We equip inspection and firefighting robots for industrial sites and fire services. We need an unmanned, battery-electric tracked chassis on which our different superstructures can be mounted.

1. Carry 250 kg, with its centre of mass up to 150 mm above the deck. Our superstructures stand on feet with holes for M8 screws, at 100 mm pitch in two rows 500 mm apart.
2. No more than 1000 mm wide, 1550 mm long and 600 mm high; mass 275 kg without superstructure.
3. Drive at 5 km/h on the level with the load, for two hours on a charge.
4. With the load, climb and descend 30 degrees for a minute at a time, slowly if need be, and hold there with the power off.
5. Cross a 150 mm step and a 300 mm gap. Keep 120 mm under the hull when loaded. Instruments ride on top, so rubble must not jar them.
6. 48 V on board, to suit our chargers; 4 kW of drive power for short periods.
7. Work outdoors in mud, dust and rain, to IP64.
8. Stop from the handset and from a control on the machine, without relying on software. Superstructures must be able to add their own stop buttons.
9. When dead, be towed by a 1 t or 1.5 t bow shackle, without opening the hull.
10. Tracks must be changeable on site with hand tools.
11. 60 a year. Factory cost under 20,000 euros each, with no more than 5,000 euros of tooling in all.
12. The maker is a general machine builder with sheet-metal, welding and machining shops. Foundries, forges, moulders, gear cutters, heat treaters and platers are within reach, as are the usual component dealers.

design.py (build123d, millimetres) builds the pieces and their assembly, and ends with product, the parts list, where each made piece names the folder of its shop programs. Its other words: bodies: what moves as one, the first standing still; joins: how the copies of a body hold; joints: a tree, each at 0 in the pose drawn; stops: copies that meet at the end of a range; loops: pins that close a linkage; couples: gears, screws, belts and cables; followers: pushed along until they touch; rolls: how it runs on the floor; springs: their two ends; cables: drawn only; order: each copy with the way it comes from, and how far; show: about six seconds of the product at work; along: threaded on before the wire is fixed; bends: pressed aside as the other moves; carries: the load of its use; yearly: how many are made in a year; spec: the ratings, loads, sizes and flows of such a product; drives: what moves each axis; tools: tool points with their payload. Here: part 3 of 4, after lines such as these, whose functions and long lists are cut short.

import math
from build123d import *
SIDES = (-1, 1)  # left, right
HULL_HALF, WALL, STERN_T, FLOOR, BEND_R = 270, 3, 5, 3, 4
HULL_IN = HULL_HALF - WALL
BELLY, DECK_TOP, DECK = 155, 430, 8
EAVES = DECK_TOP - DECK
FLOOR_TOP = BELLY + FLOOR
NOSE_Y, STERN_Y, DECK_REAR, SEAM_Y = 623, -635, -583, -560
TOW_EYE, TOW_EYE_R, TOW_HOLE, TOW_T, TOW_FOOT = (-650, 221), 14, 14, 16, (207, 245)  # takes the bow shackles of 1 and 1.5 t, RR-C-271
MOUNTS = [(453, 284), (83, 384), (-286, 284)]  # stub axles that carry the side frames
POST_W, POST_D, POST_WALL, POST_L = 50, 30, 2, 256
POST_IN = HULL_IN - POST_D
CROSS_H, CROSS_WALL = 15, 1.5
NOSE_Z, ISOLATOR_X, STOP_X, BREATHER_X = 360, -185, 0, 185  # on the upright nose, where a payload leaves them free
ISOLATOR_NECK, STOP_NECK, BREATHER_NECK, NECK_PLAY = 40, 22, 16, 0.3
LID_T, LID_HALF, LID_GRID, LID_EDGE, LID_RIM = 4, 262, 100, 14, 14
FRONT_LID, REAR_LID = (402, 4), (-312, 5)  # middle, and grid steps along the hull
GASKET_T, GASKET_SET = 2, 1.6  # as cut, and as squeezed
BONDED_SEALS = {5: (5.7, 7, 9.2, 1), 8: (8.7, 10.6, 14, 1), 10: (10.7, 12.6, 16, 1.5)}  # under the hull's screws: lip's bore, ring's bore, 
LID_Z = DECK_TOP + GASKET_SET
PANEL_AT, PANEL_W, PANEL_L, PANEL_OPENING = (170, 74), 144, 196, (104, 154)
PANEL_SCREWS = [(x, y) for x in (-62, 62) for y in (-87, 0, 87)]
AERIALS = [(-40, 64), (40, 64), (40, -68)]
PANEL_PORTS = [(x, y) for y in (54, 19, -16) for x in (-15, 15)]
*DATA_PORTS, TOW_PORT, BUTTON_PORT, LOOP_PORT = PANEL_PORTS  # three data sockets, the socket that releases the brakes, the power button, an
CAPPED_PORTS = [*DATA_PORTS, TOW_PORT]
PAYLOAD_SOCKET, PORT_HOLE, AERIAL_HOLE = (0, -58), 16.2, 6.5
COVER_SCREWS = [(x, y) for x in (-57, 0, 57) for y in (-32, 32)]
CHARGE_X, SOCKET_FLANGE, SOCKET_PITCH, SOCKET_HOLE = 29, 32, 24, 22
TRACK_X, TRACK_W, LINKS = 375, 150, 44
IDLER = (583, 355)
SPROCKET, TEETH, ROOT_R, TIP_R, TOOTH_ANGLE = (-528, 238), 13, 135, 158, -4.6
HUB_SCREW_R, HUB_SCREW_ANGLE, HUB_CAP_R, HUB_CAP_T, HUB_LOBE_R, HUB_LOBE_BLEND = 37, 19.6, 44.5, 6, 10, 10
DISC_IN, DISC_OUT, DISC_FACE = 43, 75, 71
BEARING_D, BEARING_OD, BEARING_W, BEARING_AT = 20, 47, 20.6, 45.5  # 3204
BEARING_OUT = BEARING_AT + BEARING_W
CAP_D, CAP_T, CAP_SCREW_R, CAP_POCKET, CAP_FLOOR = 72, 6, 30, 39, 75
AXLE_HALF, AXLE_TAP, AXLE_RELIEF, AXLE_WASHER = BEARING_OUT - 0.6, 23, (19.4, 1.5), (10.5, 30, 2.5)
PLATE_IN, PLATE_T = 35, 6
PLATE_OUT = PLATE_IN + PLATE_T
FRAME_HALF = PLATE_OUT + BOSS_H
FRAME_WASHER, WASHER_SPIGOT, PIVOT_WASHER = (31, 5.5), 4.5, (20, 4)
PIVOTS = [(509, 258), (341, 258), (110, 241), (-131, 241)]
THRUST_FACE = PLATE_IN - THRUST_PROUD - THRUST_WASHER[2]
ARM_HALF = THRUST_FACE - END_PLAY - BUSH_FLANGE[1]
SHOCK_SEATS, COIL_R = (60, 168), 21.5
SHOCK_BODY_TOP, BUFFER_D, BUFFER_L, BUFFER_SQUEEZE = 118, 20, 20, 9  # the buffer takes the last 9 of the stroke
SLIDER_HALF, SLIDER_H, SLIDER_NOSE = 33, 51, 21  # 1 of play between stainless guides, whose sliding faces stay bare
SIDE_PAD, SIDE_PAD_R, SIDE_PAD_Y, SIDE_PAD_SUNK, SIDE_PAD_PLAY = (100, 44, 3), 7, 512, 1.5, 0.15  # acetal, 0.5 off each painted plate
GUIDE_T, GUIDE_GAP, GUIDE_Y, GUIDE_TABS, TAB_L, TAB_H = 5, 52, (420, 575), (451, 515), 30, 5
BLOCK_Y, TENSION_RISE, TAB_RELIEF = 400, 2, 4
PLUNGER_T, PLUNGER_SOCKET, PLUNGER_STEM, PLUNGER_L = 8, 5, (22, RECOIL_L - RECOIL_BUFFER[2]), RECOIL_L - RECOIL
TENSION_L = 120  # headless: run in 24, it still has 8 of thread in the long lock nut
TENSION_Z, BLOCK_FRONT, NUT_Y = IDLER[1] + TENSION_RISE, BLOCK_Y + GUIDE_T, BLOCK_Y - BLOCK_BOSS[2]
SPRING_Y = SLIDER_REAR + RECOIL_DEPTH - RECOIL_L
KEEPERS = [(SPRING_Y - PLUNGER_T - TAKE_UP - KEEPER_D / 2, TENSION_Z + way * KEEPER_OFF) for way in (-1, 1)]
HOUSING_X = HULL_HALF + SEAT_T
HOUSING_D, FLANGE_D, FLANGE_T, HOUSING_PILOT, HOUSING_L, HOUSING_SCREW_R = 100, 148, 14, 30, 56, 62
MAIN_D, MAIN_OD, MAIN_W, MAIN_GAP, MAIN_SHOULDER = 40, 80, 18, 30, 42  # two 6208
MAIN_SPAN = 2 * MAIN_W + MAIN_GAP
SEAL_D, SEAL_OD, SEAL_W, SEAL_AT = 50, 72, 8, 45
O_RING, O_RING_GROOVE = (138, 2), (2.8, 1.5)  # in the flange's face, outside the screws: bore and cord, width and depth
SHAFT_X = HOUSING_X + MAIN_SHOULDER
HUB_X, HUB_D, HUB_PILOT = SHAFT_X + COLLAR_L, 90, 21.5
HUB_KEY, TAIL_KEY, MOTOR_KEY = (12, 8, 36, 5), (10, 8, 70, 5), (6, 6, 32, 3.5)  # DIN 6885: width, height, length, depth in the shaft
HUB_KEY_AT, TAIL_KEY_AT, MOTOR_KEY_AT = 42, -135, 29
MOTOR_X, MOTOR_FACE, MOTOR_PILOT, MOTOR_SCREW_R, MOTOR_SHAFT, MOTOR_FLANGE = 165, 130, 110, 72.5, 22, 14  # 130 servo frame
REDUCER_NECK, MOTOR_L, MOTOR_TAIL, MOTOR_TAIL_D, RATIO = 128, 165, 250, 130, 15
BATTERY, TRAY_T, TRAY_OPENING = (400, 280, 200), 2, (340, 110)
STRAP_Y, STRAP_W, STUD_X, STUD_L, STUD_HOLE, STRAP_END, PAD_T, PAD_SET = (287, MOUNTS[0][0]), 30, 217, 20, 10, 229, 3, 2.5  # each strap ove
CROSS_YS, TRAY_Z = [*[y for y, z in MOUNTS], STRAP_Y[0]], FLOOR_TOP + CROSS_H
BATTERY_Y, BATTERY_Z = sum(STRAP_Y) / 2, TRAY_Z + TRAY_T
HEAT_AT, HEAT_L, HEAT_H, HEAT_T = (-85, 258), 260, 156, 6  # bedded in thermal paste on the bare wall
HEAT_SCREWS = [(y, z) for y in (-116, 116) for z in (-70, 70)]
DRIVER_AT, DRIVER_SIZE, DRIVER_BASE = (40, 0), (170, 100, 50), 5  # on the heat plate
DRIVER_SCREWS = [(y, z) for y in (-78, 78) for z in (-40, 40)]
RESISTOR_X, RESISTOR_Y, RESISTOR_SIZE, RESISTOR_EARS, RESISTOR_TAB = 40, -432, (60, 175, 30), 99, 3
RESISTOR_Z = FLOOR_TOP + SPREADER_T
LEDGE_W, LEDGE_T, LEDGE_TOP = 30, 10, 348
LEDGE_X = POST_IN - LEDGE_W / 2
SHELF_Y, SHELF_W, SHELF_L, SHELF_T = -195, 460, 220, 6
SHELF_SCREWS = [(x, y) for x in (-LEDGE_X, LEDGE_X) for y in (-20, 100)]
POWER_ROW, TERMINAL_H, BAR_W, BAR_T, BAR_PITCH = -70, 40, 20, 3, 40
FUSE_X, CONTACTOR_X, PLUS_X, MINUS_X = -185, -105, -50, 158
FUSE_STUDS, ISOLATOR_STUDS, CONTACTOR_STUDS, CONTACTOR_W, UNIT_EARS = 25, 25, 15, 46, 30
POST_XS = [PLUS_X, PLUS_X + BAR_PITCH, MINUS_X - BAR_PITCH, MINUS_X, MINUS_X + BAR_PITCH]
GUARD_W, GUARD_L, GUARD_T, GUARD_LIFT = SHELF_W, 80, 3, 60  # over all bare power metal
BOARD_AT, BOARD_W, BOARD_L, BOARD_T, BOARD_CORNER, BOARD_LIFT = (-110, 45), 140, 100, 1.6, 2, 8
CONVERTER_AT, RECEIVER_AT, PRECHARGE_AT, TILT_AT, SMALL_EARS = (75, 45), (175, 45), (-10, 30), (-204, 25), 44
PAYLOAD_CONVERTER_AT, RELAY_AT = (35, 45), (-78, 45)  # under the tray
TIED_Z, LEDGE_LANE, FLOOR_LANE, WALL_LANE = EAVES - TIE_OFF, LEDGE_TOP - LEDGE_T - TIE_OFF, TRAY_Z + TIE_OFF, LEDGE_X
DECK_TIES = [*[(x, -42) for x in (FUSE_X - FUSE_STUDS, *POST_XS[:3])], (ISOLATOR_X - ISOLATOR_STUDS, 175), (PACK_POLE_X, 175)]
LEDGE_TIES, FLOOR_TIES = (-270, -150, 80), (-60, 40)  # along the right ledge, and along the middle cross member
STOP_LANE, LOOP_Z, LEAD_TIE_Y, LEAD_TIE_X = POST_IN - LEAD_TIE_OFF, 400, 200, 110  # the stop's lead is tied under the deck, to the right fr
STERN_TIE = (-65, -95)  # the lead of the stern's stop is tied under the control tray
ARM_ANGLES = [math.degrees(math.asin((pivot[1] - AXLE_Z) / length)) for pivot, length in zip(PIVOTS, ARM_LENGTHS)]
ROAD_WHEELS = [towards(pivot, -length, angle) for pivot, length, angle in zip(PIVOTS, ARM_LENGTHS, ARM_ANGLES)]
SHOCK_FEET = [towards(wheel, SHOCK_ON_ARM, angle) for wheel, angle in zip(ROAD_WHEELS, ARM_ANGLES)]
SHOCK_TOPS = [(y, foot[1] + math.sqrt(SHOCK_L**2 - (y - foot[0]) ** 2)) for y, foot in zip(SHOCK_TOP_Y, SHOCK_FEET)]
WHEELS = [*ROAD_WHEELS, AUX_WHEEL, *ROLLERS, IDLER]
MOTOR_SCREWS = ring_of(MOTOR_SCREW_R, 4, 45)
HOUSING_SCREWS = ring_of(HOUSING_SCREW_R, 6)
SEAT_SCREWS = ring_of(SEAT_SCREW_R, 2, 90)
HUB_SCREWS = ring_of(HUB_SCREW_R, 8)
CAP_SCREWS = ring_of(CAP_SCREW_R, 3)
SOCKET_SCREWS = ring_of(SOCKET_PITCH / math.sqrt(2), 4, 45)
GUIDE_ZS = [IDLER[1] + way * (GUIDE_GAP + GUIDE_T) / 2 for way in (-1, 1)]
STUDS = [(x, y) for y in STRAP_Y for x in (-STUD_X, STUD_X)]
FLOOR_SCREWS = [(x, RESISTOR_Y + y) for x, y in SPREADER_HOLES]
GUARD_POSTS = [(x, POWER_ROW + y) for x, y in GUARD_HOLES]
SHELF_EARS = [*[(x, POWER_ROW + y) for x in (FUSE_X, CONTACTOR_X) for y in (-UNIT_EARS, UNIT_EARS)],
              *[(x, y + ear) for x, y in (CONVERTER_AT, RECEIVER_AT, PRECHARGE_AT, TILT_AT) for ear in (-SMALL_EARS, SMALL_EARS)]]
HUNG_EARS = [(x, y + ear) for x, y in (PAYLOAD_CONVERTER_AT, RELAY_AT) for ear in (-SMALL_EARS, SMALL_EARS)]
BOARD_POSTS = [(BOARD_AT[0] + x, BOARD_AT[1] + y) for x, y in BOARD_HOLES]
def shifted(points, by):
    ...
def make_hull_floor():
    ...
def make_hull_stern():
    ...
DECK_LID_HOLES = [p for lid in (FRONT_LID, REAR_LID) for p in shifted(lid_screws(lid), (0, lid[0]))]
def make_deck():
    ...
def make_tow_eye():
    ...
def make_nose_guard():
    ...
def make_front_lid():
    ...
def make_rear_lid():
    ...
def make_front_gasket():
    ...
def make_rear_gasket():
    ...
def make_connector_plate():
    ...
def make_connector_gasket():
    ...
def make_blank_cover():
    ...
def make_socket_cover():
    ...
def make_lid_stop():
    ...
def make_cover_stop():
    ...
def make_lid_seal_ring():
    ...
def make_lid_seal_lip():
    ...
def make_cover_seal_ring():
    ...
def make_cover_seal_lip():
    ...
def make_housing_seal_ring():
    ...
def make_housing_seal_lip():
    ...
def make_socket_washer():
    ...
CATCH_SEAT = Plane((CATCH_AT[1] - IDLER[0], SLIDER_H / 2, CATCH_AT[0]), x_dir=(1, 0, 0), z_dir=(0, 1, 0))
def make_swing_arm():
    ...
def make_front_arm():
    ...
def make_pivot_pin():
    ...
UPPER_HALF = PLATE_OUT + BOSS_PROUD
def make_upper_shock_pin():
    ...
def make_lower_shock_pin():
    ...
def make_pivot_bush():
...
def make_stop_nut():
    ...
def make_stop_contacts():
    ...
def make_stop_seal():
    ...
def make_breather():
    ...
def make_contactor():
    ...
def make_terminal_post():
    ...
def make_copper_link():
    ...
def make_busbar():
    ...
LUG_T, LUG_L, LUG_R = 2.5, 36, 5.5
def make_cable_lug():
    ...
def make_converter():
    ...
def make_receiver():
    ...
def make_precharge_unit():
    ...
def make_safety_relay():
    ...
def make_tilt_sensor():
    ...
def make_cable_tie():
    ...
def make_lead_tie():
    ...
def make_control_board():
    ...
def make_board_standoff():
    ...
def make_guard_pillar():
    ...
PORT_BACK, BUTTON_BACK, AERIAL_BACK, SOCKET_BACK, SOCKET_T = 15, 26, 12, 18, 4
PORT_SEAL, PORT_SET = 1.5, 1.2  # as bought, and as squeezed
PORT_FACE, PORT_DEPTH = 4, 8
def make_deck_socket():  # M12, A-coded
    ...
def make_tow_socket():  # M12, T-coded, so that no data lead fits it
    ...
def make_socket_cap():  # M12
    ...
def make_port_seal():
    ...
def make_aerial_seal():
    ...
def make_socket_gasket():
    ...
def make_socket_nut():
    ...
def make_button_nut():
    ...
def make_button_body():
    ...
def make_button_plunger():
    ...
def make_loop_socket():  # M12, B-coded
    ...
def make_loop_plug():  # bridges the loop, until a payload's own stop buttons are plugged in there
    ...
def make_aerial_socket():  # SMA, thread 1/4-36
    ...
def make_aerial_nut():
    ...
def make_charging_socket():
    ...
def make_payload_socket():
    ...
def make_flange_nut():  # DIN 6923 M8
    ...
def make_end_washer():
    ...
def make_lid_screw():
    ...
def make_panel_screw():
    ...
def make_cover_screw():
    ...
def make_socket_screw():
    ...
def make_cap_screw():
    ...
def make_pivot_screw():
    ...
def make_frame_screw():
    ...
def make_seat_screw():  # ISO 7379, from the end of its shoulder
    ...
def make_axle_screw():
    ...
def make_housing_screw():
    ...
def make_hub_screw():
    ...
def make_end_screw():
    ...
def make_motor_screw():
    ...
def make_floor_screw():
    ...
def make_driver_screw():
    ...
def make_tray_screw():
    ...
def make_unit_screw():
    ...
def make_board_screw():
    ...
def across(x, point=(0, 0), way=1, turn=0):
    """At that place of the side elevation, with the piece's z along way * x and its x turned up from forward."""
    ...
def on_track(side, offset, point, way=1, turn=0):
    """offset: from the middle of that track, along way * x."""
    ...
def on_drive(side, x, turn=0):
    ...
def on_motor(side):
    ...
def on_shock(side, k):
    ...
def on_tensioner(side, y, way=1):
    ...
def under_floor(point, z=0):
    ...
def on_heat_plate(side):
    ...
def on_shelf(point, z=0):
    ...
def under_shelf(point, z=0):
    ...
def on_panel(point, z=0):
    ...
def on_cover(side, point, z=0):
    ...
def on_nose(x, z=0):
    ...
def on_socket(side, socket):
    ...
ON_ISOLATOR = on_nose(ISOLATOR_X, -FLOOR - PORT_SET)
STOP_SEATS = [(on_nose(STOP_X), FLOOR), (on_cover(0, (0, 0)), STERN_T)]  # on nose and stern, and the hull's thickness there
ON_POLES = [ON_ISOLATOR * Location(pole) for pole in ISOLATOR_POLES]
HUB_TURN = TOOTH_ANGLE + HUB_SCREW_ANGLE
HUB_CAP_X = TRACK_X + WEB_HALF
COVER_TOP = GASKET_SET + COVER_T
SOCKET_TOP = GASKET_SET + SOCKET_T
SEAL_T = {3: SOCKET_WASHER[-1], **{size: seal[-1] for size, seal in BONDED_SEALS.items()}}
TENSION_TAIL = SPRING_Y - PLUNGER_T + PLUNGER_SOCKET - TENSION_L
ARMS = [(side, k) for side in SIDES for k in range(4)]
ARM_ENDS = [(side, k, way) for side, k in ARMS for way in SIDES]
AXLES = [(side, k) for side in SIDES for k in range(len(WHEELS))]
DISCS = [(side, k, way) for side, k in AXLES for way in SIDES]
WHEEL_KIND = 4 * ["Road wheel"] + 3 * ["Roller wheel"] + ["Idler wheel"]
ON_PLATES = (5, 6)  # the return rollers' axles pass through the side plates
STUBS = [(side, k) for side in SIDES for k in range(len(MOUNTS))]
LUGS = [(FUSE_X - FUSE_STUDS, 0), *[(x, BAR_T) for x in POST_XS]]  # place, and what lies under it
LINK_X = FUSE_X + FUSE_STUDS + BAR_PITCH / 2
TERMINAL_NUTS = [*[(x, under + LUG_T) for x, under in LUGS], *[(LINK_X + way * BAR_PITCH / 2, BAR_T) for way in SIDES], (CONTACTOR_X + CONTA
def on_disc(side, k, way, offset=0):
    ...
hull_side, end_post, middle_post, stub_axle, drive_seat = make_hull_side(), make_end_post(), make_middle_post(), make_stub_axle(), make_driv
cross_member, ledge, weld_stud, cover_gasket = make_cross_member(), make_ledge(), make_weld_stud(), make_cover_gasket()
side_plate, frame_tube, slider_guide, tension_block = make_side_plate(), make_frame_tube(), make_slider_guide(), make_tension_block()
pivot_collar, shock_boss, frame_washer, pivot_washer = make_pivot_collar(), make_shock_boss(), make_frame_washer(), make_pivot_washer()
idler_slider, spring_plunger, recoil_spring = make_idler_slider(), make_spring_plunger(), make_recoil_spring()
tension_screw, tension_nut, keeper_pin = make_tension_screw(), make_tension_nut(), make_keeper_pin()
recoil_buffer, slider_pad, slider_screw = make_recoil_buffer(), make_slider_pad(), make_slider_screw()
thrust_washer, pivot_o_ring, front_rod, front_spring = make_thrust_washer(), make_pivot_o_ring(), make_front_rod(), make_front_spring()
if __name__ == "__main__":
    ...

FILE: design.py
    front_arm, swing_arm, pivot_pin, pivot_bush = make_front_arm(), make_swing_arm(), make_pivot_pin(), make_pivot_bush()
    shock_body, shock_rod, shock_spring, shock_buffer = make_shock_body(), make_shock_rod(), make_shock_spring(), make_shock_buffer()
    upper_shock_pin, lower_shock_pin, pin_clip = make_upper_shock_pin(), make_lower_shock_pin(), make_pin_clip()
    road_wheel, roller_wheel, idler_wheel, wheel_cap = make_road_wheel(), make_roller_wheel(), make_idler_wheel(), make_wheel_cap()
    wheel_axle, wheel_spacer, roller_spacer, roller_tube = make_wheel_axle(), make_wheel_spacer(), make_roller_spacer(), make_roller_tube()
    wheel_bearing_inner, wheel_bearing_outer, track = make_wheel_bearing_inner(), make_wheel_bearing_outer(), make_track()
    roller_axle, axle_washer, axle_screw, seat_screw = make_roller_axle(), make_axle_washer(), make_axle_screw(), make_seat_screw()
    sprocket, hub_cap, sprocket_hub, output_shaft, output_housing = make_sprocket(), make_hub_cap(), make_sprocket_hub(), make_output_shaft(), make_output_housing()
    output_bearing_inner, output_bearing_outer, bearing_spacer, housing_spacer = make_output_bearing_inner(), make_output_bearing_outer(), make_bearing_spacer(), make_housing_spacer()
    shaft_seal, housing_o_ring, bore_circlip, shaft_circlip = make_shaft_seal(), make_housing_o_ring(), make_bore_circlip(), make_shaft_circlip()
    hub_key, reducer_key, motor_key, end_washer = make_hub_key(), make_reducer_key(), make_motor_key(), make_end_washer()
    reducer_case, reducer_output, reducer_input = make_reducer_case(), make_reducer_output(), make_reducer_input()
    motor_case, motor_stator, motor_rotor, motor_brake, motor_encoder = make_motor_case(), make_motor_stator(), make_motor_rotor(), make_motor_brake(), make_motor_encoder()
    battery_strap, strap_pad, flange_nut, heat_plate, motor_driver = make_battery_strap(), make_strap_pad(), make_flange_nut(), make_heat_plate(), make_motor_driver()
    power_plug, brake_plug, encoder_plug, brake_resistor = make_power_plug(), make_brake_plug(), make_encoder_plug(), make_brake_resistor()
    terminal_post, guard_pillar, busbar, cable_lug = make_terminal_post(), make_guard_pillar(), make_busbar(), make_cable_lug()
    board_standoff, deck_socket, socket_nut, aerial_socket, aerial_nut = make_board_standoff(), make_deck_socket(), make_socket_nut(), make_aerial_socket(), make_aerial_nut()
    port_seal, aerial_seal, socket_gasket = make_port_seal(), make_aerial_seal(), make_socket_gasket()
    lid_stop, cover_stop, socket_washer, cable_tie = make_lid_stop(), make_cover_stop(), make_socket_washer(), make_cable_tie()
    nose_guard, socket_cap, converter, lead_tie = make_nose_guard(), make_socket_cap(), make_converter(), make_lead_tie()
    stop_seal, stop_body, stop_head, stop_contacts, stop_nut = make_stop_seal(), make_stop_body(), make_stop_head(), make_stop_contacts(), make_stop_nut()
    lid_seal_ring, cover_seal_ring, housing_seal_ring = make_lid_seal_ring(), make_cover_seal_ring(), make_housing_seal_ring()
    lid_seal_lip, cover_seal_lip, housing_seal_lip, floor_screw = make_lid_seal_lip(), make_cover_seal_lip(), make_housing_seal_lip(), make_floor_screw()
    lid_screw, panel_screw, cover_screw, socket_screw, wheel_screw = make_lid_screw(), make_panel_screw(), make_cover_screw(), make_socket_screw(), make_cap_screw()
    pivot_screw, frame_screw, housing_screw, hub_screw, end_screw = make_pivot_screw(), make_frame_screw(), make_housing_screw(), make_hub_screw(), make_end_screw()
    motor_screw, driver_screw, tray_screw, unit_screw, board_screw = make_motor_screw(), make_driver_screw(), make_tray_screw(), make_unit_screw(), make_board_screw()

    assembly = Compound(children=[
        Location() * make_hull_floor(),  # Hull floor-1
        Location() * make_hull_stern(),  # Hull stern-1
        *[across(side * (HULL_HALF - WALL / 2) - WALL / 2) * hull_side for side in SIDES],  # Hull side
        Pos(0, 0, EAVES) * make_deck(),  # Deck-1
        *[Pos(0, y, FLOOR_TOP + CROSS_H / 2) * cross_member for y in CROSS_YS],  # Cross member
        *[Pos(side * (POST_IN + POST_D / 2), MOUNTS[k][0], FLOOR_TOP) * end_post for side, k in STUBS if k != 1],  # End post
        *[Pos(side * (POST_IN + POST_D / 2), MOUNTS[1][0], FLOOR_TOP) * middle_post for side in SIDES],  # Middle post
        *[across(side * HULL_HALF, MOUNTS[k], side) * stub_axle for side, k in STUBS],  # Stub axle
        *[on_drive(side, HULL_HALF) * drive_seat for side in SIDES],  # Drive seat
        across(-TOW_T / 2, TOW_EYE) * make_tow_eye(),  # Tow eye-1
        *[on_nose(x) * nose_guard for x in (ISOLATOR_X, STOP_X)],  # Nose guard
        *[Pos(side * LEDGE_X, 0, LEDGE_TOP) * ledge for side in SIDES],  # Ledge
        *[Pos(*p, TRAY_Z) * weld_stud for p in STUDS],  # Weld stud

        Pos(0, FRONT_LID[0], DECK_TOP) * make_front_gasket(),  # Front gasket-1
        Pos(0, REAR_LID[0], DECK_TOP) * make_rear_gasket(),  # Rear gasket-1
        Pos(0, FRONT_LID[0], LID_Z) * make_front_lid(),  # Front lid-1
        Pos(0, REAR_LID[0], LID_Z) * make_rear_lid(),  # Rear lid-1
        *[Pos(*p, DECK_TOP) * lid_stop for p in DECK_LID_HOLES],  # Lid stop
        *[Pos(*p, LID_Z + LID_T) * lid_seal_ring for p in DECK_LID_HOLES],  # Lid seal ring
        *[Pos(*p, LID_Z + LID_T) * lid_seal_lip for p in DECK_LID_HOLES],  # Lid seal lip
        *[Pos(*p, LID_Z + LID_T + SEAL_T[8]) * lid_screw for p in DECK_LID_HOLES],  # Lid screw
        Pos(*PANEL_AT, DECK_TOP) * make_connector_gasket(),  # Connector gasket-1
        Pos(*PANEL_AT, LID_Z) * make_connector_plate(),  # Connector plate-1
        *[on_panel(p, -LID_T - GASKET_SET) * cover_stop for p in PANEL_SCREWS],  # Cover stop
        *[on_panel(p) * cover_seal_ring for p in PANEL_SCREWS],  # Cover seal ring
        *[on_panel(p) * cover_seal_lip for p in PANEL_SCREWS],  # Cover seal lip
        *[on_panel(p, SEAL_T[5]) * panel_screw for p in PANEL_SCREWS],  # Panel screw
        *[on_panel(p) * port_seal for p in PANEL_PORTS],  # Port seal
        *[on_panel(p, PORT_SET) * deck_socket for p in DATA_PORTS],  # Deck socket
        on_panel(TOW_PORT, PORT_SET) * make_tow_socket(),  # Tow socket-1
        *[on_panel(p, PORT_SET + PORT_FACE) * socket_cap for p in CAPPED_PORTS],  # Socket cap
        on_panel(LOOP_PORT, PORT_SET) * make_loop_socket(),  # Loop socket-1
        on_panel(LOOP_PORT, PORT_SET + PORT_FACE) * make_loop_plug(),  # Loop plug-1
        *[on_panel(p, -LID_T - 3) * socket_nut for p in (*CAPPED_PORTS, LOOP_PORT)],  # Socket nut
        on_panel(BUTTON_PORT, PORT_SET) * make_button_body(),  # Button body-1
        on_panel(BUTTON_PORT, PORT_SET) * make_button_plunger(),  # Button plunger-1
        on_panel(BUTTON_PORT, -LID_T - 3) * make_button_nut(),  # Button nut-1

        *[on_panel(p) * aerial_socket for p in AERIALS],  # Aerial socket
        *[on_panel(p, -LID_T - PORT_SET) * aerial_seal for p in AERIALS],  # Aerial seal
        *[on_panel(p) * aerial_nut for p in AERIALS],  # Aerial nut
        *[place * socket_gasket for place in (on_panel(PAYLOAD_SOCKET), on_cover(1, (CHARGE_X, 0), COVER_TOP))],  # Socket gasket
        on_panel(PAYLOAD_SOCKET, GASKET_SET) * make_payload_socket(),  # Payload socket-1
        *[on_panel(p, SOCKET_TOP) * socket_washer for p in shifted(SOCKET_SCREWS, PAYLOAD_SOCKET)],  # Socket washer
        *[on_panel(p, SOCKET_TOP + SEAL_T[3]) * socket_screw for p in shifted(SOCKET_SCREWS, PAYLOAD_SOCKET)],  # Socket screw
        *[on_cover(side, (0, 0)) * cover_gasket for side in SIDES],  # Cover gasket
        on_cover(-1, (0, 0), GASKET_SET) * make_blank_cover(),  # Blank cover-1
        on_cover(1, (0, 0), GASKET_SET) * make_socket_cover(),  # Socket cover-1
        *[on_cover(side, p) * cover_stop for side in SIDES for p in COVER_SCREWS],  # Cover stop
        *[on_cover(side, p, COVER_TOP) * cover_seal_ring for side in SIDES for p in COVER_SCREWS],  # Cover seal ring
        *[on_cover(side, p, COVER_TOP) * cover_seal_lip for side in SIDES for p in COVER_SCREWS],  # Cover seal lip
        *[on_cover(side, p, COVER_TOP + SEAL_T[5]) * cover_screw for side in SIDES for p in COVER_SCREWS],  # Cover screw
        on_cover(1, (CHARGE_X, 0), COVER_TOP + GASKET_SET) * make_charging_socket(),  # Charging socket-1
        *[on_cover(1, p, COVER_TOP + SOCKET_TOP) * socket_washer for p in shifted(SOCKET_SCREWS, (CHARGE_X, 0))],  # Socket washer
        *[on_cover(1, p, COVER_TOP + SOCKET_TOP + SEAL_T[3]) * socket_screw for p in shifted(SOCKET_SCREWS, (CHARGE_X, 0))],  # Socket screw
        ON_ISOLATOR * make_isolator_seal(),  # Isolator seal-1
        ON_ISOLATOR * make_isolator(),  # Isolator-1
        ON_ISOLATOR * Pos(0, 0, ISOLATOR_NECK_L) * make_isolator_knob(),  # Isolator knob-1
        ON_ISOLATOR * make_isolator_hood(),  # Isolator hood-1
        on_nose(ISOLATOR_X) * make_isolator_nut(),  # Isolator nut-1
        *[place * stop_seal for place, wall in STOP_SEATS],  # Stop seal
        *[place * Pos(0, 0, PORT_SET) * stop_body for place, wall in STOP_SEATS],  # Stop body
        *[place * Pos(0, 0, PORT_SET) * stop_head for place, wall in STOP_SEATS],  # Stop head
        *[place * Pos(0, 0, PORT_SET) * stop_contacts for place, wall in STOP_SEATS],  # Stop contacts
        *[place * Pos(0, 0, -wall - STOP_NUT_H) * stop_nut for place, wall in STOP_SEATS],  # Stop nut
        on_nose(BREATHER_X) * port_seal,  # Port seal-7
        on_nose(BREATHER_X, PORT_SET) * make_breather(),  # Breather-1
        on_nose(BREATHER_X, -FLOOR - 3) * socket_nut,  # Socket nut-6

        *[across(side * TRACK_X + way * (PLATE_IN + PLATE_T / 2) - PLATE_T / 2) * side_plate for side in SIDES for way in SIDES],  # Side plate
        *[on_track(side, 0, MOUNTS[k]) * frame_tube for side, k in STUBS],  # Frame tube
        *[on_track(side, FRAME_HALF, MOUNTS[k], side) * frame_washer for side, k in STUBS],  # Frame washer
        *[on_track(side, FRAME_HALF + FRAME_WASHER[1], MOUNTS[k], side) * frame_screw for side, k in STUBS],  # Frame screw
        *[Pos(side * TRACK_X, 0, z - GUIDE_T / 2) * slider_guide for side in SIDES for z in GUIDE_ZS],  # Slider guide
        *[Location(Plane((side * TRACK_X, BLOCK_Y, IDLER[1]), x_dir=(-1, 0, 0), z_dir=(0, 1, 0))) * tension_block for side in SIDES],  # Tension block
        *[on_tensioner(side, TENSION_TAIL, -1) * tension_screw for side in SIDES],  # Tension screw
        *[on_tensioner(side, NUT_Y, -1) * tension_nut for side in SIDES],  # Tension nut
        *[on_tensioner(side, SPRING_Y) * spring_plunger for side in SIDES],  # Spring plunger
        *[on_tensioner(side, SPRING_Y) * recoil_spring for side in SIDES],  # Recoil spring
        *[on_tensioner(side, SPRING_Y + PLUNGER_STEM[1]) * recoil_buffer for side in SIDES],  # Recoil buffer
        *[on_track(side, 0, IDLER) * idler_slider for side in SIDES],  # Idler slider
        *[on_track(side, 0, p) * keeper_pin for side in SIDES for p in KEEPERS],  # Keeper pin
        *[on_track(side, SLIDER_HALF - SIDE_PAD_SUNK, (SIDE_PAD_Y, IDLER[1]), way) * slider_pad for side in SIDES for way in SIDES],  # Slider pad
        *[on_track(side, 0, IDLER) * Location(CATCH_SEAT) * slider_screw for side in SIDES],  # Slider screw

        *[on_track(side, PLATE_OUT, PIVOTS[k], way) * pivot_collar for side, k, way in ARM_ENDS],  # Pivot collar
        *[on_track(side, -PLATE_IN, SHOCK_TOPS[k], -way) * shock_boss for side, k, way in ARM_ENDS],  # Shock boss
        *[on_track(side, 0, ROAD_WHEELS[0], 1, ARM_ANGLES[0]) * front_arm for side in SIDES],  # Front arm
        *[on_track(side, 0, ROAD_WHEELS[k], 1, ARM_ANGLES[k]) * swing_arm for side, k in ARMS if k],  # Swing arm
        *[on_track(side, ARM_HALF, PIVOTS[k], way) * pivot_bush for side, k, way in ARM_ENDS],  # Pivot bush
        *[on_track(side, (ARM_HALF + THRUST_FACE) / 2, PIVOTS[k], way) * pivot_o_ring for side, k, way in ARM_ENDS],  # Pivot O-ring
        *[on_track(side, THRUST_FACE, PIVOTS[k], way) * thrust_washer for side, k, way in ARM_ENDS],  # Thrust washer
        *[on_track(side, 0, PIVOTS[k], side) * pivot_pin for side, k in ARMS],  # Pivot pin
        *[on_track(side, FRAME_HALF, PIVOTS[k], way) * pivot_washer for side, k, way in ARM_ENDS],  # Pivot washer
        *[on_track(side, FRAME_HALF + PIVOT_WASHER[1], PIVOTS[k], way) * pivot_screw for side, k, way in ARM_ENDS],  # Pivot screw
        *[on_shock(side, k) * shock_body for side, k in ARMS],  # Shock body
        *[on_shock(side, 0) * front_rod for side in SIDES],  # Front rod
        *[on_shock(side, k) * shock_rod for side, k in ARMS if k],  # Shock rod
        *[on_shock(side, 0) * Pos(0, 0, SHOCK_SEATS[0]) * front_spring for side in SIDES],  # Front spring
        *[on_shock(side, k) * Pos(0, 0, SHOCK_SEATS[0]) * shock_spring for side, k in ARMS if k],  # Shock spring
        *[on_shock(side, k) * Pos(0, 0, SHOCK_BODY_TOP) * shock_buffer for side, k in ARMS],  # Shock buffer
        *[on_track(side, ARM_HALF, SHOCK_FEET[k], side) * lower_shock_pin for side, k in ARMS],  # Lower shock pin
        *[on_track(side, UPPER_HALF, SHOCK_TOPS[k], side) * upper_shock_pin for side, k in ARMS],  # Upper shock pin
        *[on_track(side, ARM_HALF + 0.12, SHOCK_FEET[k], -side, 90) * pin_clip for side, k in ARMS],  # Pin clip
        *[on_track(side, UPPER_HALF + 0.12, SHOCK_TOPS[k], -side, 90) * pin_clip for side, k in ARMS],  # Pin clip

        *[on_track(side, 0, WHEELS[k], side) * wheel_axle for side, k in AXLES if k not in ON_PLATES],  # Wheel axle
        *[on_track(side, 0, WHEELS[k], side) * roller_axle for side, k in AXLES if k in ON_PLATES],  # Roller axle
        *[on_track(side, -PLATE_IN, WHEELS[k]) * roller_tube for side, k in AXLES if k in ON_PLATES],  # Roller tube
        *[on_disc(side, k, side, PLATE_OUT) * roller_spacer for side, k in AXLES if k in ON_PLATES],  # Roller spacer
        *[on_disc(side, k, side, ARM_HALF) * wheel_spacer for side, k in AXLES if k not in ON_PLATES],  # Wheel spacer
        *[on_disc(side, k, way) * road_wheel for side, k, way in DISCS if WHEEL_KIND[k] == "Road wheel"],  # Road wheel
        *[on_disc(side, k, way) * roller_wheel for side, k, way in DISCS if WHEEL_KIND[k] == "Roller wheel"],  # Roller wheel
        *[on_disc(side, k, way) * idler_wheel for side, k, way in DISCS if WHEEL_KIND[k] == "Idler wheel"],  # Idler wheel
        *[on_disc(*place, BEARING_AT) * wheel_bearing_inner for place in DISCS],  # Wheel bearing inner
        *[on_disc(*place, BEARING_AT) * wheel_bearing_outer for place in DISCS],  # Wheel bearing outer
        *[on_disc(*place, BEARING_OUT) * axle_washer for place in DISCS],  # Axle washer
        *[on_disc(*place, BEARING_OUT + AXLE_WASHER[2]) * axle_screw for place in DISCS],  # Axle screw
        *[on_disc(*place, DISC_FACE) * wheel_cap for place in DISCS],  # Wheel cap
        *[on_disc(*place, DISC_FACE + CAP_T) * Pos(*p) * wheel_screw for place in DISCS for p in CAP_SCREWS],  # Cap screw
        *[across(side * TRACK_X) * track for side in SIDES],  # Track

        *[on_track(side, 0, SPROCKET, 1, TOOTH_ANGLE) * sprocket for side in SIDES],  # Sprocket
        *[on_drive(side, HUB_X, HUB_TURN) * sprocket_hub for side in SIDES],  # Sprocket hub
        *[on_drive(side, HUB_CAP_X, HUB_TURN) * hub_cap for side in SIDES],  # Hub cap
        *[on_drive(side, HUB_CAP_X + HUB_CAP_T, HUB_TURN) * Pos(*p) * hub_screw for side in SIDES for p in HUB_SCREWS],  # Hub screw
        *[on_drive(side, HUB_CAP_X + HUB_CAP_T) * end_washer for side in SIDES],  # End washer
        *[on_drive(side, HUB_CAP_X + HUB_CAP_T + 2) * end_screw for side in SIDES],  # End screw
        *[on_drive(side, SHAFT_X, HUB_TURN) * output_shaft for side in SIDES],  # Output shaft
        *[on_drive(side, SHAFT_X, HUB_TURN) * Location(key_plane(*key)) * hub_key for side in SIDES for key in HUB_KEYS],  # Hub key
        *[on_drive(side, SHAFT_X, HUB_TURN) * Location(key_plane(*REDUCER_KEY)) * reducer_key for side in SIDES],  # Reducer key
        *[on_drive(side, HOUSING_X) * output_housing for side in SIDES],  # Output housing
        *[on_drive(side, SHAFT_X - back) * output_bearing_inner for side in SIDES for back in (MAIN_W, MAIN_SPAN)],  # Output bearing inner
        *[on_drive(side, SHAFT_X - back) * output_bearing_outer for side in SIDES for back in (MAIN_W, MAIN_SPAN)],  # Output bearing outer
        *[on_drive(side, SHAFT_X - MAIN_W - MAIN_GAP) * bearing_spacer for side in SIDES],  # Bearing spacer
        *[on_drive(side, SHAFT_X - MAIN_W - MAIN_GAP) * housing_spacer for side in SIDES],  # Housing spacer
        *[on_drive(side, SHAFT_X - MAIN_SPAN - 2.5) * bore_circlip for side in SIDES],  # Bore circlip
        *[on_drive(side, SHAFT_X - MAIN_SPAN - 1.75) * shaft_circlip for side in SIDES],  # Shaft circlip
        *[on_drive(side, HOUSING_X + SEAL_AT) * shaft_seal for side in SIDES],  # Shaft seal
        *[on_drive(side, HOUSING_X + O_RING_GROOVE[1] / 2) * housing_o_ring for side in SIDES],  # Housing O-ring
        *[on_drive(side, HOUSING_X + FLANGE_T) * Pos(*p) * housing_seal_ring for side in SIDES for p in HOUSING_SCREWS],  # Housing seal ring
        *[on_drive(side, HOUSING_X + FLANGE_T) * Pos(*p) * housing_seal_lip for side in SIDES for p in HOUSING_SCREWS],  # Housing seal lip
        *[on_drive(side, HOUSING_X + FLANGE_T + SEAL_T[10]) * Pos(*p) * housing_screw for side in SIDES for p in HOUSING_SCREWS],  # Housing screw
        *[on_drive(side, HULL_IN) * Pos(*p) * seat_screw for side in SIDES for p in SEAT_SCREWS],  # Seat screw
        *[on_drive(side, MOTOR_X) * reducer_case for side in SIDES],  # Reducer case
        *[on_drive(side, MOTOR_X, HUB_TURN) * reducer_output for side in SIDES],  # Reducer output
        *[on_motor(side) * reducer_input for side in SIDES],  # Reducer input
        *[on_motor(side) * motor_case for side in SIDES],  # Motor case
        *[on_motor(side) * motor_stator for side in SIDES],  # Motor stator
        *[on_motor(side) * motor_rotor for side in SIDES],  # Motor rotor
        *[on_motor(side) * motor_brake for side in SIDES],  # Motor brake
        *[on_motor(side) * motor_encoder for side in SIDES],  # Motor encoder
        *[on_motor(side) * Location(key_plane(MOTOR_SHAFT, MOTOR_KEY, MOTOR_KEY_AT)) * motor_key for side in SIDES],  # Motor key
        *[on_motor(side) * Pos(*p, -MOTOR_FLANGE) * Rot(180, 0, 0) * motor_screw for side in SIDES for p in MOTOR_SCREWS],  # Motor screw
        *[on_socket(side, POWER_SOCKET) * power_plug for side in SIDES],  # Power plug
        *[on_socket(side, BRAKE_SOCKET) * brake_plug for side in SIDES],  # Brake plug
        *[on_socket(side, ENCODER_SOCKET) * encoder_plug for side in SIDES],  # Encoder plug

        Pos(0, BATTERY_Y, TRAY_Z) * make_battery_tray(),  # Battery tray-1
        Pos(0, BATTERY_Y, BATTERY_Z) * make_battery(),  # Battery-1
        *[Pos(0, y, BATTERY_Z) * battery_strap for y in STRAP_Y],  # Battery strap
        *[Pos(0, y, BATTERY_Z + STRAP_H - PAD_T) * strap_pad for y in STRAP_Y],  # Strap pad
        *[Pos(*p, BATTERY_Z + TRAY_T) * flange_nut for p in STUDS],  # Flange nut
        Pos(0, RESISTOR_Y, FLOOR_TOP) * make_heat_spreader(),  # Heat spreader-1
        *[under_floor(p) * lid_seal_ring for p in FLOOR_SCREWS],  # Lid seal ring
        *[under_floor(p) * lid_seal_lip for p in FLOOR_SCREWS],  # Lid seal lip
        *[under_floor(p, SEAL_T[8]) * floor_screw for p in FLOOR_SCREWS],  # Floor screw
        *[Pos(side * RESISTOR_X, RESISTOR_Y, RESISTOR_Z) * brake_resistor for side in SIDES],  # Brake resistor
        *[Pos(*p, RESISTOR_Z + RESISTOR_TAB) * flange_nut for p in FLOOR_SCREWS],  # Flange nut
        *[on_heat_plate(side) * heat_plate for side in SIDES],  # Heat plate
        *[on_heat_plate(side) * Pos(*DRIVER_AT, HEAT_T) * motor_driver for side in SIDES],  # Motor driver
        *[on_heat_plate(side) * Pos(*p, HEAT_T + DRIVER_BASE) * driver_screw for side in SIDES for p in shifted(DRIVER_SCREWS, DRIVER_AT)],  # Driver screw
        *[across(side * HULL_HALF, p, side) * cover_seal_ring for side in SIDES for p in shifted(HEAT_SCREWS, HEAT_AT)],  # Cover seal ring
        *[across(side * HULL_HALF, p, side) * cover_seal_lip for side in SIDES for p in shifted(HEAT_SCREWS, HEAT_AT)],  # Cover seal lip
        *[across(side * (HULL_HALF + SEAL_T[5]), p, side) * cover_screw for side in SIDES for p in shifted(HEAT_SCREWS, HEAT_AT)],  # Cover screw
        on_shelf((0, 0), -SHELF_T) * make_control_tray(),  # Control tray-1
        *[on_shelf(p) * tray_screw for p in SHELF_SCREWS],  # Tray screw
        on_shelf((FUSE_X, POWER_ROW)) * make_fuse_holder(),  # Fuse holder-1
        on_shelf((CONTACTOR_X, POWER_ROW)) * make_contactor(),  # Contactor-1
        *[on_shelf((x, POWER_ROW)) * terminal_post for x in POST_XS],  # Terminal post
        *[under_shelf((x, POWER_ROW)) * tray_screw for x in POST_XS],  # Tray screw
        on_shelf((LINK_X, POWER_ROW), TERMINAL_H) * make_copper_link(),  # Copper link-1
        *[on_shelf((x, POWER_ROW), TERMINAL_H) * busbar for x in (PLUS_X, MINUS_X)],  # Busbar
        *[on_shelf((x, POWER_ROW), TERMINAL_H + under) * cable_lug for x, under in LUGS],  # Cable lug
        *[on_shelf((x, POWER_ROW), TERMINAL_H + under) * flange_nut for x, under in TERMINAL_NUTS],  # Flange nut
        *[pole * cable_lug for pole in ON_POLES],  # Cable lug
        *[pole * Pos(0, 0, LUG_T) * flange_nut for pole in ON_POLES],  # Flange nut
        on_shelf(CONVERTER_AT) * converter,  # Converter-1
        under_shelf(PAYLOAD_CONVERTER_AT) * converter,  # Converter-2
        under_shelf(RELAY_AT) * make_safety_relay(),  # Safety relay-1
        on_shelf(RECEIVER_AT) * make_receiver(),  # Receiver-1
        on_shelf(PRECHARGE_AT) * make_precharge_unit(),  # Precharge unit-1
        on_shelf(TILT_AT) * make_tilt_sensor(),  # Tilt sensor-1
        *[on_shelf(p, 4) * unit_screw for p in SHELF_EARS],  # Unit screw
        *[on_shelf(p) * guard_pillar for p in GUARD_POSTS],  # Guard pillar
        on_shelf((0, POWER_ROW), GUARD_LIFT) * make_terminal_guard(),  # Terminal guard-1
        *[on_shelf(p, GUARD_LIFT + GUARD_T) * unit_screw for p in GUARD_POSTS],  # Unit screw
        *[under_shelf(p, 4) * unit_screw for p in HUNG_EARS],  # Unit screw
        *[on_shelf(p) * board_standoff for p in BOARD_POSTS],  # Board standoff
        on_shelf(BOARD_AT, BOARD_LIFT) * make_control_board(),  # Control board-1
        *[on_shelf(p, BOARD_LIFT + BOARD_T) * board_screw for p in BOARD_POSTS],  # Board screw
        *[Pos(*p, EAVES) * Rot(180, 0, 0) * cable_tie for p in DECK_TIES],  # Cable tie
        *[Pos(WALL_LANE, y, LEDGE_TOP - LEDGE_T) * Rot(180, 0, 0) * cable_tie for y in LEDGE_TIES],  # Cable tie
        *[Pos(x, CROSS_YS[1], TRAY_Z) * Rot(0, 0, 90) * cable_tie for x in FLOOR_TIES],  # Cable tie
        Pos(STOP_LANE, LEAD_TIE_Y, EAVES) * Rot(180, 0, 0) * lead_tie,  # Lead tie-1
        Pos(POST_IN, MOUNTS[0][0], LOOP_Z) * Rot(0, -90, 0) * lead_tie,  # Lead tie-2
        Pos(LEAD_TIE_X, NOSE_Y - FLOOR, LOOP_Z) * Rot(90, 0, 90) * lead_tie,  # Lead tie-3
        under_shelf(STERN_TIE) * lead_tie,  # Lead tie-4
    ])


# ---------------------------------------------------------------- the product

STEEL, STRONG_STEEL, SHAFT_STEEL, FREE_STEEL, STAINLESS, ALLOY = "mild steel S235", "structural steel S355", "alloy steel 42CrMo4", "free-cutting steel 11SMnPb30", "stainless steel 303", "aluminium 6061-T6"
HARD_STAINLESS, STAINLESS_SHEET, ACETAL = "stainless steel 420", "stainless steel 304", "acetal (POM)"
PAINT, ANODISED, BRIGHT, ZINC = "#2b2b2d matt paint", "#2b2b2d matt anodised", "stainless steel", "zinc steel"
SHOCK = "coil-over shock absorber, hydraulic, 205 between eyes, stroke 54, with bump and rebound buffers; spring 44 N/mm of free length 118, on the front arms 81 N/mm of 127 with ground ends, under a flat seat"
MOTOR = "servo motor 48 V 2000 W 1500 rpm 12.7 N m, 130 frame, with 24 V 24 N m spring brake, Hall sensors and encoder"
REDUCER = "right-angle planetary reducer 15:1, 250 N m rated and 500 peak, hollow output 35"
WHEEL_BEARING, MAIN_BEARING = "double-row ball bearing 3204-2RS, 20 x 47 x 20.6", "ball bearing 6208-2RS, 40 x 80 x 18"
BUTTON, STOP = "panel push button 16 mm, latching, changeover contact 3 A, IP67", "emergency stop, red mushroom 40 for a 22.3 hole, latching with twist release, two positive-opening NC contacts 10 A, IP65"
ISOLATOR = "battery isolator switch 80 V 250 A, IP67, one-hole mount M40 x 1.5, with terminal hood"
DECK_SOCKET, AERIAL_SOCKET = "M12 data socket, 5 poles, 60 V 4 A, IP67, with M16 x 1.5 panel thread and leads", "SMA bulkhead socket, IP67, with 50 ohm lead"
PITCHES = {3: 0.5, 4: 0.7, 5: 0.8, 6: 1, 8: 1.25, 10: 1.5, 12: 1.75, 16: 2}


def thread(d, start, end, male=False, pitch=None):
    return {"male": male, "d": d, "pitch": pitch or PITCHES[d], "from": list(start), "to": list(end)}


def made(name, material, finish, **more):
    return {name: {"folder": name.lower().replace(" ", "_"), "material": material, "finish": finish, **more}}


def bought(name, what, finish=BRIGHT, material=None, grams=None, **more):
    return {name: {"bought": what, "finish": finish, **({"material": material, "grams": grams} if material else {}), **more}}


def bonded_seal(name, size, ring_grams, lip_grams):
    bore, web, outside, t = BONDED_SEALS[size]
    what = f"bonded seal M{size}, {bore} x {outside} x {t}, nitrile, 400 bar"
    return {**bought(f"{name} ring", what, ZINC, STEEL, ring_grams), **bought(f"{name} lip", what, "black rubber", "rubber NBR", lip_grams)}


def studs(*xs):
    return [thread(8, (x, 0, TERMINAL_H), (x, 0, TERMINAL_H + 17), True) for x in xs]


def plug(name, what, socket, size, pitch, grams):
    return bought(name, f"circular plug M{socket[2]}, keyed, {what}", "nickel", "zinc", grams, threads=[thread(socket[2], (0, 0, 0), (0, 0, size[2]), pitch=pitch)])


def port_threads():
    return [thread(16, (0, 0, 0), (0, 0, -PORT_BACK), True, 1.5), thread(12, (0, 0, PORT_FACE), (0, 0, PORT_FACE - PORT_DEPTH - 1), pitch=1)]


def socket_thread(socket, size, pitch):
    x, mouth, d = socket
    return thread(d, (x, 0, mouth), (x, 0, mouth + size[2] + 2), True, pitch)


# The screws of sprockets, housings, frames, pivots and wheels go in with threadlocker; end screws take 15 N m, axle screws 20, frame screws 55.
# To tow a dead robot, a hand pendant with 24 V of its own is plugged into the tow socket: both brakes are off while its button is held, and close when it is let go.
pieces = {
    **made("Hull floor", STEEL, PAINT), **made("Hull stern", STEEL, PAINT), **made("Hull side", STEEL, PAINT), **made("Deck", STEEL, PAINT),
    **made("Cross member", STEEL, PAINT), **made("End post", STEEL, PAINT), **made("Middle post", STEEL, PAINT), **made("Stub axle", STRONG_STEEL, PAINT),
    **made("Drive seat", STEEL, PAINT), **made("Tow eye", STEEL, PAINT), **made("Ledge", STEEL, PAINT), **made("Nose guard", STEEL, PAINT),
    **made("Front lid", ALLOY, PAINT), **made("Rear lid", ALLOY, PAINT), **made("Connector plate", ALLOY, PAINT),
    **made("Blank cover", STEEL, PAINT), **made("Socket cover", STEEL, PAINT),
    **made("Front gasket", "rubber EPDM", "black rubber"), **made("Rear gasket", "rubber EPDM", "black rubber"),
    **made("Connector gasket", "rubber EPDM", "black rubber"), **made("Cover gasket", "rubber EPDM", "black rubber"), **made("Socket gasket", "rubber EPDM", "black rubber"),
    **made("Strap pad", "rubber EPDM", "black rubber"), **made("Terminal guard", "PC", "clear"),
    **made("Side plate", STRONG_STEEL, PAINT), **made("Frame tube", STRONG_STEEL, PAINT), **made("Slider guide", STAINLESS_SHEET, PAINT), **made("Tension block", STEEL, PAINT),
    **made("Frame washer", STAINLESS, BRIGHT), **made("Pivot washer", STAINLESS, BRIGHT), **made("Pivot collar", STRONG_STEEL, PAINT), **made("Shock boss", STRONG_STEEL, PAINT),
    **made("Idler slider", ALLOY, ANODISED), **made("Spring plunger", "steel C45", ZINC), **made("Recoil spring", "spring steel", "blackened steel"),
    **made("Slider pad", ACETAL, "black plastic"), **made("Tension nut", FREE_STEEL, ZINC),
    **made("Front arm", ALLOY, ANODISED), **made("Swing arm", ALLOY, ANODISED), **made("Pivot pin", HARD_STAINLESS, BRIGHT), **made("Thrust washer", STAINLESS_SHEET, BRIGHT),
    **made("Lower shock pin", STAINLESS, BRIGHT), **made("Upper shock pin", STAINLESS, BRIGHT),
    **made("Wheel axle", SHAFT_STEEL, ZINC), **made("Roller axle", SHAFT_STEEL, ZINC),
    **made("Roller tube", ALLOY, ANODISED), **made("Roller spacer", ALLOY, ANODISED), **made("Wheel spacer", ALLOY, ANODISED),
    **made("Road wheel", ALLOY, ANODISED), **made("Roller wheel", ALLOY, ANODISED), **made("Idler wheel", ALLOY, ANODISED), **made("Wheel cap", ALLOY, ANODISED),
    **made("Sprocket", ALLOY, "aluminium"), **made("Sprocket hub", SHAFT_STEEL, ZINC), **made("Hub cap", STRONG_STEEL, PAINT),
    **made("Output shaft", SHAFT_STEEL, "steel"), **made("Output housing", ALLOY, ANODISED), **made("Bearing spacer", FREE_STEEL, "steel"), **made("Housing spacer", STRONG_STEEL, "steel"),
    **made("Battery tray", STEEL, ZINC), **made("Battery strap", STEEL, ZINC), **made("Heat plate", ALLOY, "aluminium"), **made("Control tray", ALLOY, "aluminium"),
    **made("Heat spreader", ALLOY, "aluminium"), **made("Copper link", "copper", "copper"), **made("Busbar", "copper", "copper"), **made("Control board", "FR4", "green plastic"),

    **bought("Track", "endless rubber track 150 x 72 x 44 with aramid cords", "#262628 rubber", "rubber NR", 13200),
    **bought("Shock body", SHOCK, "#c4c4c6 paint", ALLOY, 260), **bought("Shock rod", SHOCK, "#c4c4c6 paint", "steel C45", 220), **bought("Shock spring", SHOCK, "#4a4a4c paint", "spring steel", 240),
    **bought("Front rod", SHOCK, "#c4c4c6 paint", "steel C45", 195), **bought("Front spring", SHOCK, "#4a4a4c paint", "spring steel", 410), **bought("Shock buffer", SHOCK, "#c4c4c6 rubber", "rubber NR", 5),
    **bought("Recoil buffer", "polyurethane spring tube 20 x 8.5, 95 Shore A, 50 long", "red rubber", "TPU", 15),
    **bought("Pivot bush", "flanged sintered bush 16 x 22 x 16, flange 28 x 3", "bronze", "sintered bronze", 24),
    **bought("Wheel bearing inner", WHEEL_BEARING, "steel", "bearing steel 100Cr6", 50), **bought("Wheel bearing outer", WHEEL_BEARING, "steel", "bearing steel 100Cr6", 110),
    **bought("Output bearing inner", MAIN_BEARING, "steel", "bearing steel 100Cr6", 120), **bought("Output bearing outer", MAIN_BEARING, "steel", "bearing steel 100Cr6", 250),
    **bought("Axle washer", "large washer ISO7093 M10, 30 x 2.5, hardened to 300 HV, zinc steel", ZINC, "steel C45", 12),
    **bought("Shaft seal", "rotary shaft seal 50 x 72 x 8, type AS, nbr", "black rubber", "rubber NBR", 37),
    **bought("Housing O-ring", "ORING 138x2", "black rubber"), **bought("Pivot O-ring", "ORING 28x4", "black rubber"),
    **bought("Bore circlip", "bore circlip DIN 472 80 x 2.5, groove 83.5 x 2.65", "blackened steel", "spring steel", 22, flexible=True),
    **bought("Shaft circlip", "shaft circlip DIN 471 40 x 1.75, groove 37.5 x 1.85", "blackened steel", "spring steel", 6, flexible=True),
    **bought("Pin clip", "DIN6799 9"), **bought("Keeper pin", "slotted spring pin ISO 8752 6 x 60, heavy duty, 26.04 kN", "oiled spring steel", "spring steel", 8),
    **bought("Hub key", "parallel key DIN 6885 B 12 x 8 x 36", "steel", "steel C45", 27), **bought("Reducer key", "parallel key DIN 6885 A 10 x 8 x 70", "steel", "steel C45", 43),
    **bought("Motor key", "parallel key DIN 6885 A 6 x 6 x 32", "steel", "steel C45", 9),
    **bought("Reducer case", REDUCER, "aluminium", "aluminium A356", 5200,
             threads=[*[thread(10, (*p, REDUCER_FACE), (*p, REDUCER_FACE - 20)) for p in HOUSING_SCREWS], *[thread(5, (*p, REDUCER_FACE), (*p, REDUCER_FACE - 14)) for p in SEAT_SCREWS],
                      *[thread(8, (REDUCER_NECK, *p), (REDUCER_NECK - 16, *p)) for p in MOTOR_SCREWS]]),
    **bought("Reducer output", REDUCER, "steel", "case-hardening steel 16MnCr5", 2000), **bought("Reducer input", REDUCER, "steel", "case-hardening steel 16MnCr5", 1300),
    **bought("Motor case", MOTOR, "black paint", "aluminium 6063-T6", 2300,
             threads=[socket_thread(POWER_SOCKET, POWER_PLUG, 1.5), socket_thread(BRAKE_SOCKET, BRAKE_PLUG, 1), socket_thread(ENCODER_SOCKET, ENCODER_PLUG, 1)]),
    **plug("Power plug", "3 poles and earth, 75 A, for cores of 10 mm2", POWER_SOCKET, POWER_PLUG, 1.5, 300),
    **plug("Brake plug", "2 poles, 4 A", BRAKE_SOCKET, BRAKE_PLUG, 1, 18), **plug("Encoder plug", "17 poles", ENCODER_SOCKET, ENCODER_PLUG, 1, 70),
    **bought("Motor stator", MOTOR, "copper", "electrical steel M270-35A", 4600),
    **bought("Motor rotor", MOTOR, "steel", "steel C45", 3300), **bought("Motor brake", MOTOR, ZINC, STEEL, 2600), **bought("Motor encoder", MOTOR, "black plastic", "PBT-GF30", 100),

    **bought("Battery", "LiFePO4 battery 48 V 60 Ah, 150 A and 300 A for 10 s, with main fuse 200 A, protection board, thermistors, fused charging port, keyed plugs and lifting straps", "#24466e paint", STEEL, 27000),
    **bought("Motor driver", "servo driver 48 V (80 V at most), 50 A, 125 A peak, CAN, with quick-stop and torque-off inputs, brake chopper at 62 V, 40 A, and an input for its resistor's thermistor", "#3a3d42 paint", ALLOY, 1000),
    **bought("Brake resistor", "braking resistor 1.8 ohm, 300 W, 1600 W for 20 s, aluminium housed, with thermistor and NC thermal switch 100 C", "aluminium", "aluminium 6063-T6", 620),
    **bought("Fuse holder", "fuse holder with fuse 80 V 150 A", "black plastic", "PBT-GF30 V0", 140, threads=studs(-FUSE_STUDS, FUSE_STUDS)),
    **bought("Isolator", ISOLATOR, "black plastic", "PBT-GF30 V0", 380,
             threads=[thread(ISOLATOR_NECK, (0, 0, 0), (0, 0, ISOLATOR_NECK_L), True, 1.5), *[thread(8, pole.origin, pole.origin + 17 * pole.z_dir, True) for pole in ISOLATOR_POLES]]),
    **bought("Isolator knob", ISOLATOR, "red plastic", "PA6", 14), **bought("Isolator hood", ISOLATOR, "red plastic", "PA6", 14),
    **bought("Isolator nut", "panel nut M40 x 1.5", "black plastic", "PA6-GF30 V0", 5, threads=[thread(ISOLATOR_NECK, (0, 0, 0), (0, 0, 6), pitch=1.5)]),
    **bought("Isolator seal", "flat sealing ring 40 x 50 x 1.5, nbr", "black rubber", "rubber NBR", 1.3), **bought("Stop seal", "flat sealing ring 22 x 29.5 x 1.5, nbr", "black rubber", "rubber NBR", 0.6),
    **bought("Stop body", STOP, "yellow plastic", "PA6", 14, threads=[thread(STOP_NECK, (0, 0, -STOP_THREAD), (0, 0, -0.5), True, 1.5)]),
    **bought("Stop head", STOP, "red plastic", "PA6", 14), **bought("Stop contacts", STOP, "grey plastic", "PA6", 28),
    **bought("Stop nut", STOP, "grey plastic", "PA6", 4, threads=[thread(STOP_NECK, (0, 0, 0), (0, 0, STOP_NUT_H), pitch=1.5)]),
    **bought("Breather", "pressure vent M16 x 1.5 with PTFE membrane, IP67", "black plastic", "PA6", 4, threads=[thread(BREATHER_NECK, (0, 0, 0), (0, 0, -10), True, 1.5)]),
    **bought("Contactor", "DC contactor 80 V 200 A, coil 24 V 6 W, with mirror contact", "#d8d8d0 plastic", "PBT-GF30 V0", 280, threads=studs(-CONTACTOR_STUDS, CONTACTOR_STUDS)),
    **bought("Terminal post", "insulated terminal post M8, 40 high", "red plastic", "bakelite", 40, threads=[*studs(0), thread(6, (0, 0, 0), (0, 0, 12))]),
    **bought("Cable lug", "tubular cable lug 25 mm2, M8", "tin", "copper", 14),
    **bought("Converter", "DC-DC converter 48 V (36 to 75) to 24 V 10 A, isolated, current-limited and short-circuit proof, with enable lead and a fuse at the ring of its input lead", "aluminium", "aluminium A380", 300),
    **bought("Receiver", "radio receiver 5 V, SBUS output, three aerial leads, with two stop relays that open on the handset's stop button or a lost link", "black plastic", "ABS", 90),
    **bought("Safety relay", "safety relay 24 V 3 W, two channels with cross-short detection and feedback input; contacts 6 A, one instant and two delayed 0.7 s", "yellow plastic", "PA6-GF30 V0", 220),
    **bought("Precharge unit", "precharge unit 80 V: fused 22 ohm 50 W resistor behind a relay with 24 V coil", "gold", "aluminium 6063-T6", 80),
    **bought("Tilt sensor", "tilt sensor, two axes, 24 V, CAN", "black plastic", "PA6-GF30 V0", 45),
    **bought("Cable tie", "cable tie 3.6 x 140 on a self-adhesive base 19 x 19", "black plastic", "PA6", 1.5), **bought("Lead tie", "cable tie 3.6 x 100 on a self-adhesive base 19 x 19", "black plastic", "PA6", 1.4),
    **bought("Board standoff", "brass board pillar M3, 8 high, with a stud of 6", "brass", "brass C360", 1.7,
             threads=[thread(3, (0, 0, 0), (0, 0, -6), True), thread(3, (0, 0, BOARD_LIFT), (0, 0, BOARD_LIFT - 6))]),
    **bought("Guard pillar", "nylon pillar M4, 60 high, with a stud of 6", "white plastic", "PA6", 4,
             threads=[thread(4, (0, 0, 0), (0, 0, -6), True), thread(4, (0, 0, GUARD_LIFT), (0, 0, GUARD_LIFT - 10))]),
    **bought("Loop socket", "M12 socket, B-coded, 5 poles, 60 V 4 A, IP67, with M16 x 1.5 panel thread and leads", "nickel", "brass C360", 21, threads=port_threads()),
    **bought("Loop plug", "M12 bridging plug, B-coded, two separate bridges, 4 A, IP67", "nickel", "brass C360", 9, threads=[thread(12, (0, 0, 0), (0, 0, -PORT_DEPTH), True, 1)]),
    **bought("Deck socket", DECK_SOCKET, "nickel", "brass C360", 21, threads=port_threads()),
    **bought("Tow socket", "M12 power socket, T-coded, 4 poles, 60 V 12 A, IP67, with M16 x 1.5 panel thread and leads", "nickel", "brass C360", 21, threads=port_threads()),
    **bought("Socket cap", "M12 sealing cap, IP67", "nickel", "brass C360", 8, threads=[thread(12, (0, 0, 0), (0, 0, -PORT_DEPTH), True, 1)]),
    **bought("Port seal", "flat sealing ring 16 x 20 x 1.5, nbr", "black rubber", "rubber NBR", 0.2),
    **bought("Aerial seal", "flat sealing ring 6.35 x 9 x 1.5, nbr", "black rubber", "rubber NBR", 0.06),
    **bought("Socket nut", "panel nut M16 x 1.5", "nickel", "brass C360", 3, threads=[thread(16, (0, 0, 0), (0, 0, 3), pitch=1.5)]),
    **bought("Button body", BUTTON, BRIGHT, "stainless steel 304", 14, threads=[thread(16, (0, 0, 0), (0, 0, -15), True, 1)]), **bought("Button plunger", BUTTON, BRIGHT, "stainless steel 304", 3),
    **bought("Button nut", "panel nut M16 x 1", "nickel", "brass C360", 3, threads=[thread(16, (0, 0, 0), (0, 0, 3), pitch=1)]),
    **bought("Aerial socket", AERIAL_SOCKET, "copper", "brass C360", 5, threads=[thread(6.35, (0, 0, -LID_T), (0, 0, 11), True, 0.706)]),
    **bought("Aerial nut", "panel nut 1/4-36", "copper", "brass C360", 0.4, threads=[thread(6.35, (0, 0, 0), (0, 0, 1.8), pitch=0.706)]),
    **bought("Payload socket", "flanged socket, 3 poles, 24 V 10 A, IP67", "#2b2b2d plastic", "PA6-GF30 V0", 25),
    **bought("Charging socket", "flanged charging socket, 3 poles, 25 A, IP67", "#2b2b2d plastic", "PA6-GF30 V0", 35),

    **bought("Weld stud", f"weld stud M8 x {STUD_L}, ISO 13918 PT, steel 4.8, copper plated", "copper", STEEL, 7.5, threads=[thread(8, (0, 0, 2), (0, 0, STUD_L), True)]),
    **bought("Flange nut", "serrated flange nut M8, class 8, zinc plated, DIN 6923", ZINC, "steel C45", 8, threads=[thread(8, (0, 0, 0), (0, 0, 8))]),
    **bought("Tension screw", f"ISO4026 M16x{TENSION_L}", ZINC), **bought("End washer", "ISO7089 M10"),
    **bought("Lid stop", "ISO7089 M8"), **bought("Cover stop", "ISO7089 M6"), **bought("Socket washer", "NYLON M3", "black plastic"),
    **bonded_seal("Lid seal", 8, 0.51, 0.04), **bonded_seal("Cover seal", 5, 0.22, 0.02), **bonded_seal("Housing seal", 10, 0.9, 0.06),
    **bought("Lid screw", "ISO4762 M8x16"), **bought("Panel screw", "ISO4762 M5x16"), **bought("Cover screw", "ISO7380 M5x12"), **bought("Socket screw", "ISO7380 M3x10"),
    **bought("Cap screw", "ISO7380 M3x12"), **bought("Pivot screw", "ISO10642 M6x16"), **bought("Frame screw", "ISO10642 M12x30"), **bought("Housing screw", "ISO4762 M10x45", "blackened steel"),
    **bought("Hub screw", "ISO4762 M8x45"), **bought("End screw", "ISO7380 M10x30"), **bought("Motor screw", "ISO4762 M8x30"), **bought("Driver screw", "ISO4762 M5x10"),
    **bought("Floor screw", "ISO7380 M8x25"), **bought("Axle screw", "ISO7380 M10x20"), **bought("Slider screw", "ISO4762 M6x10"), **bought("Tray screw", "ISO4762 M6x16"), **bought("Unit screw", "ISO4762 M4x10"), **bought("Board screw", "ISO4762 M3x6"),
    **bought("Seat screw", "shoulder screw 6 x 10, M5, ISO 7379, 12.9", "blackened steel", "alloy steel 12.9", 5.9, threads=[thread(5, (0, 0, -2.4), (0, 0, -9.5), True)]),
}


def one(name, index):
    return f"{name}-{index + 1}"


def some(name, count, block=0, first=0):
    """The copies of one block, where the piece comes in blocks of that count."""
    return [one(name, first + block * count + k) for k in range(count)]
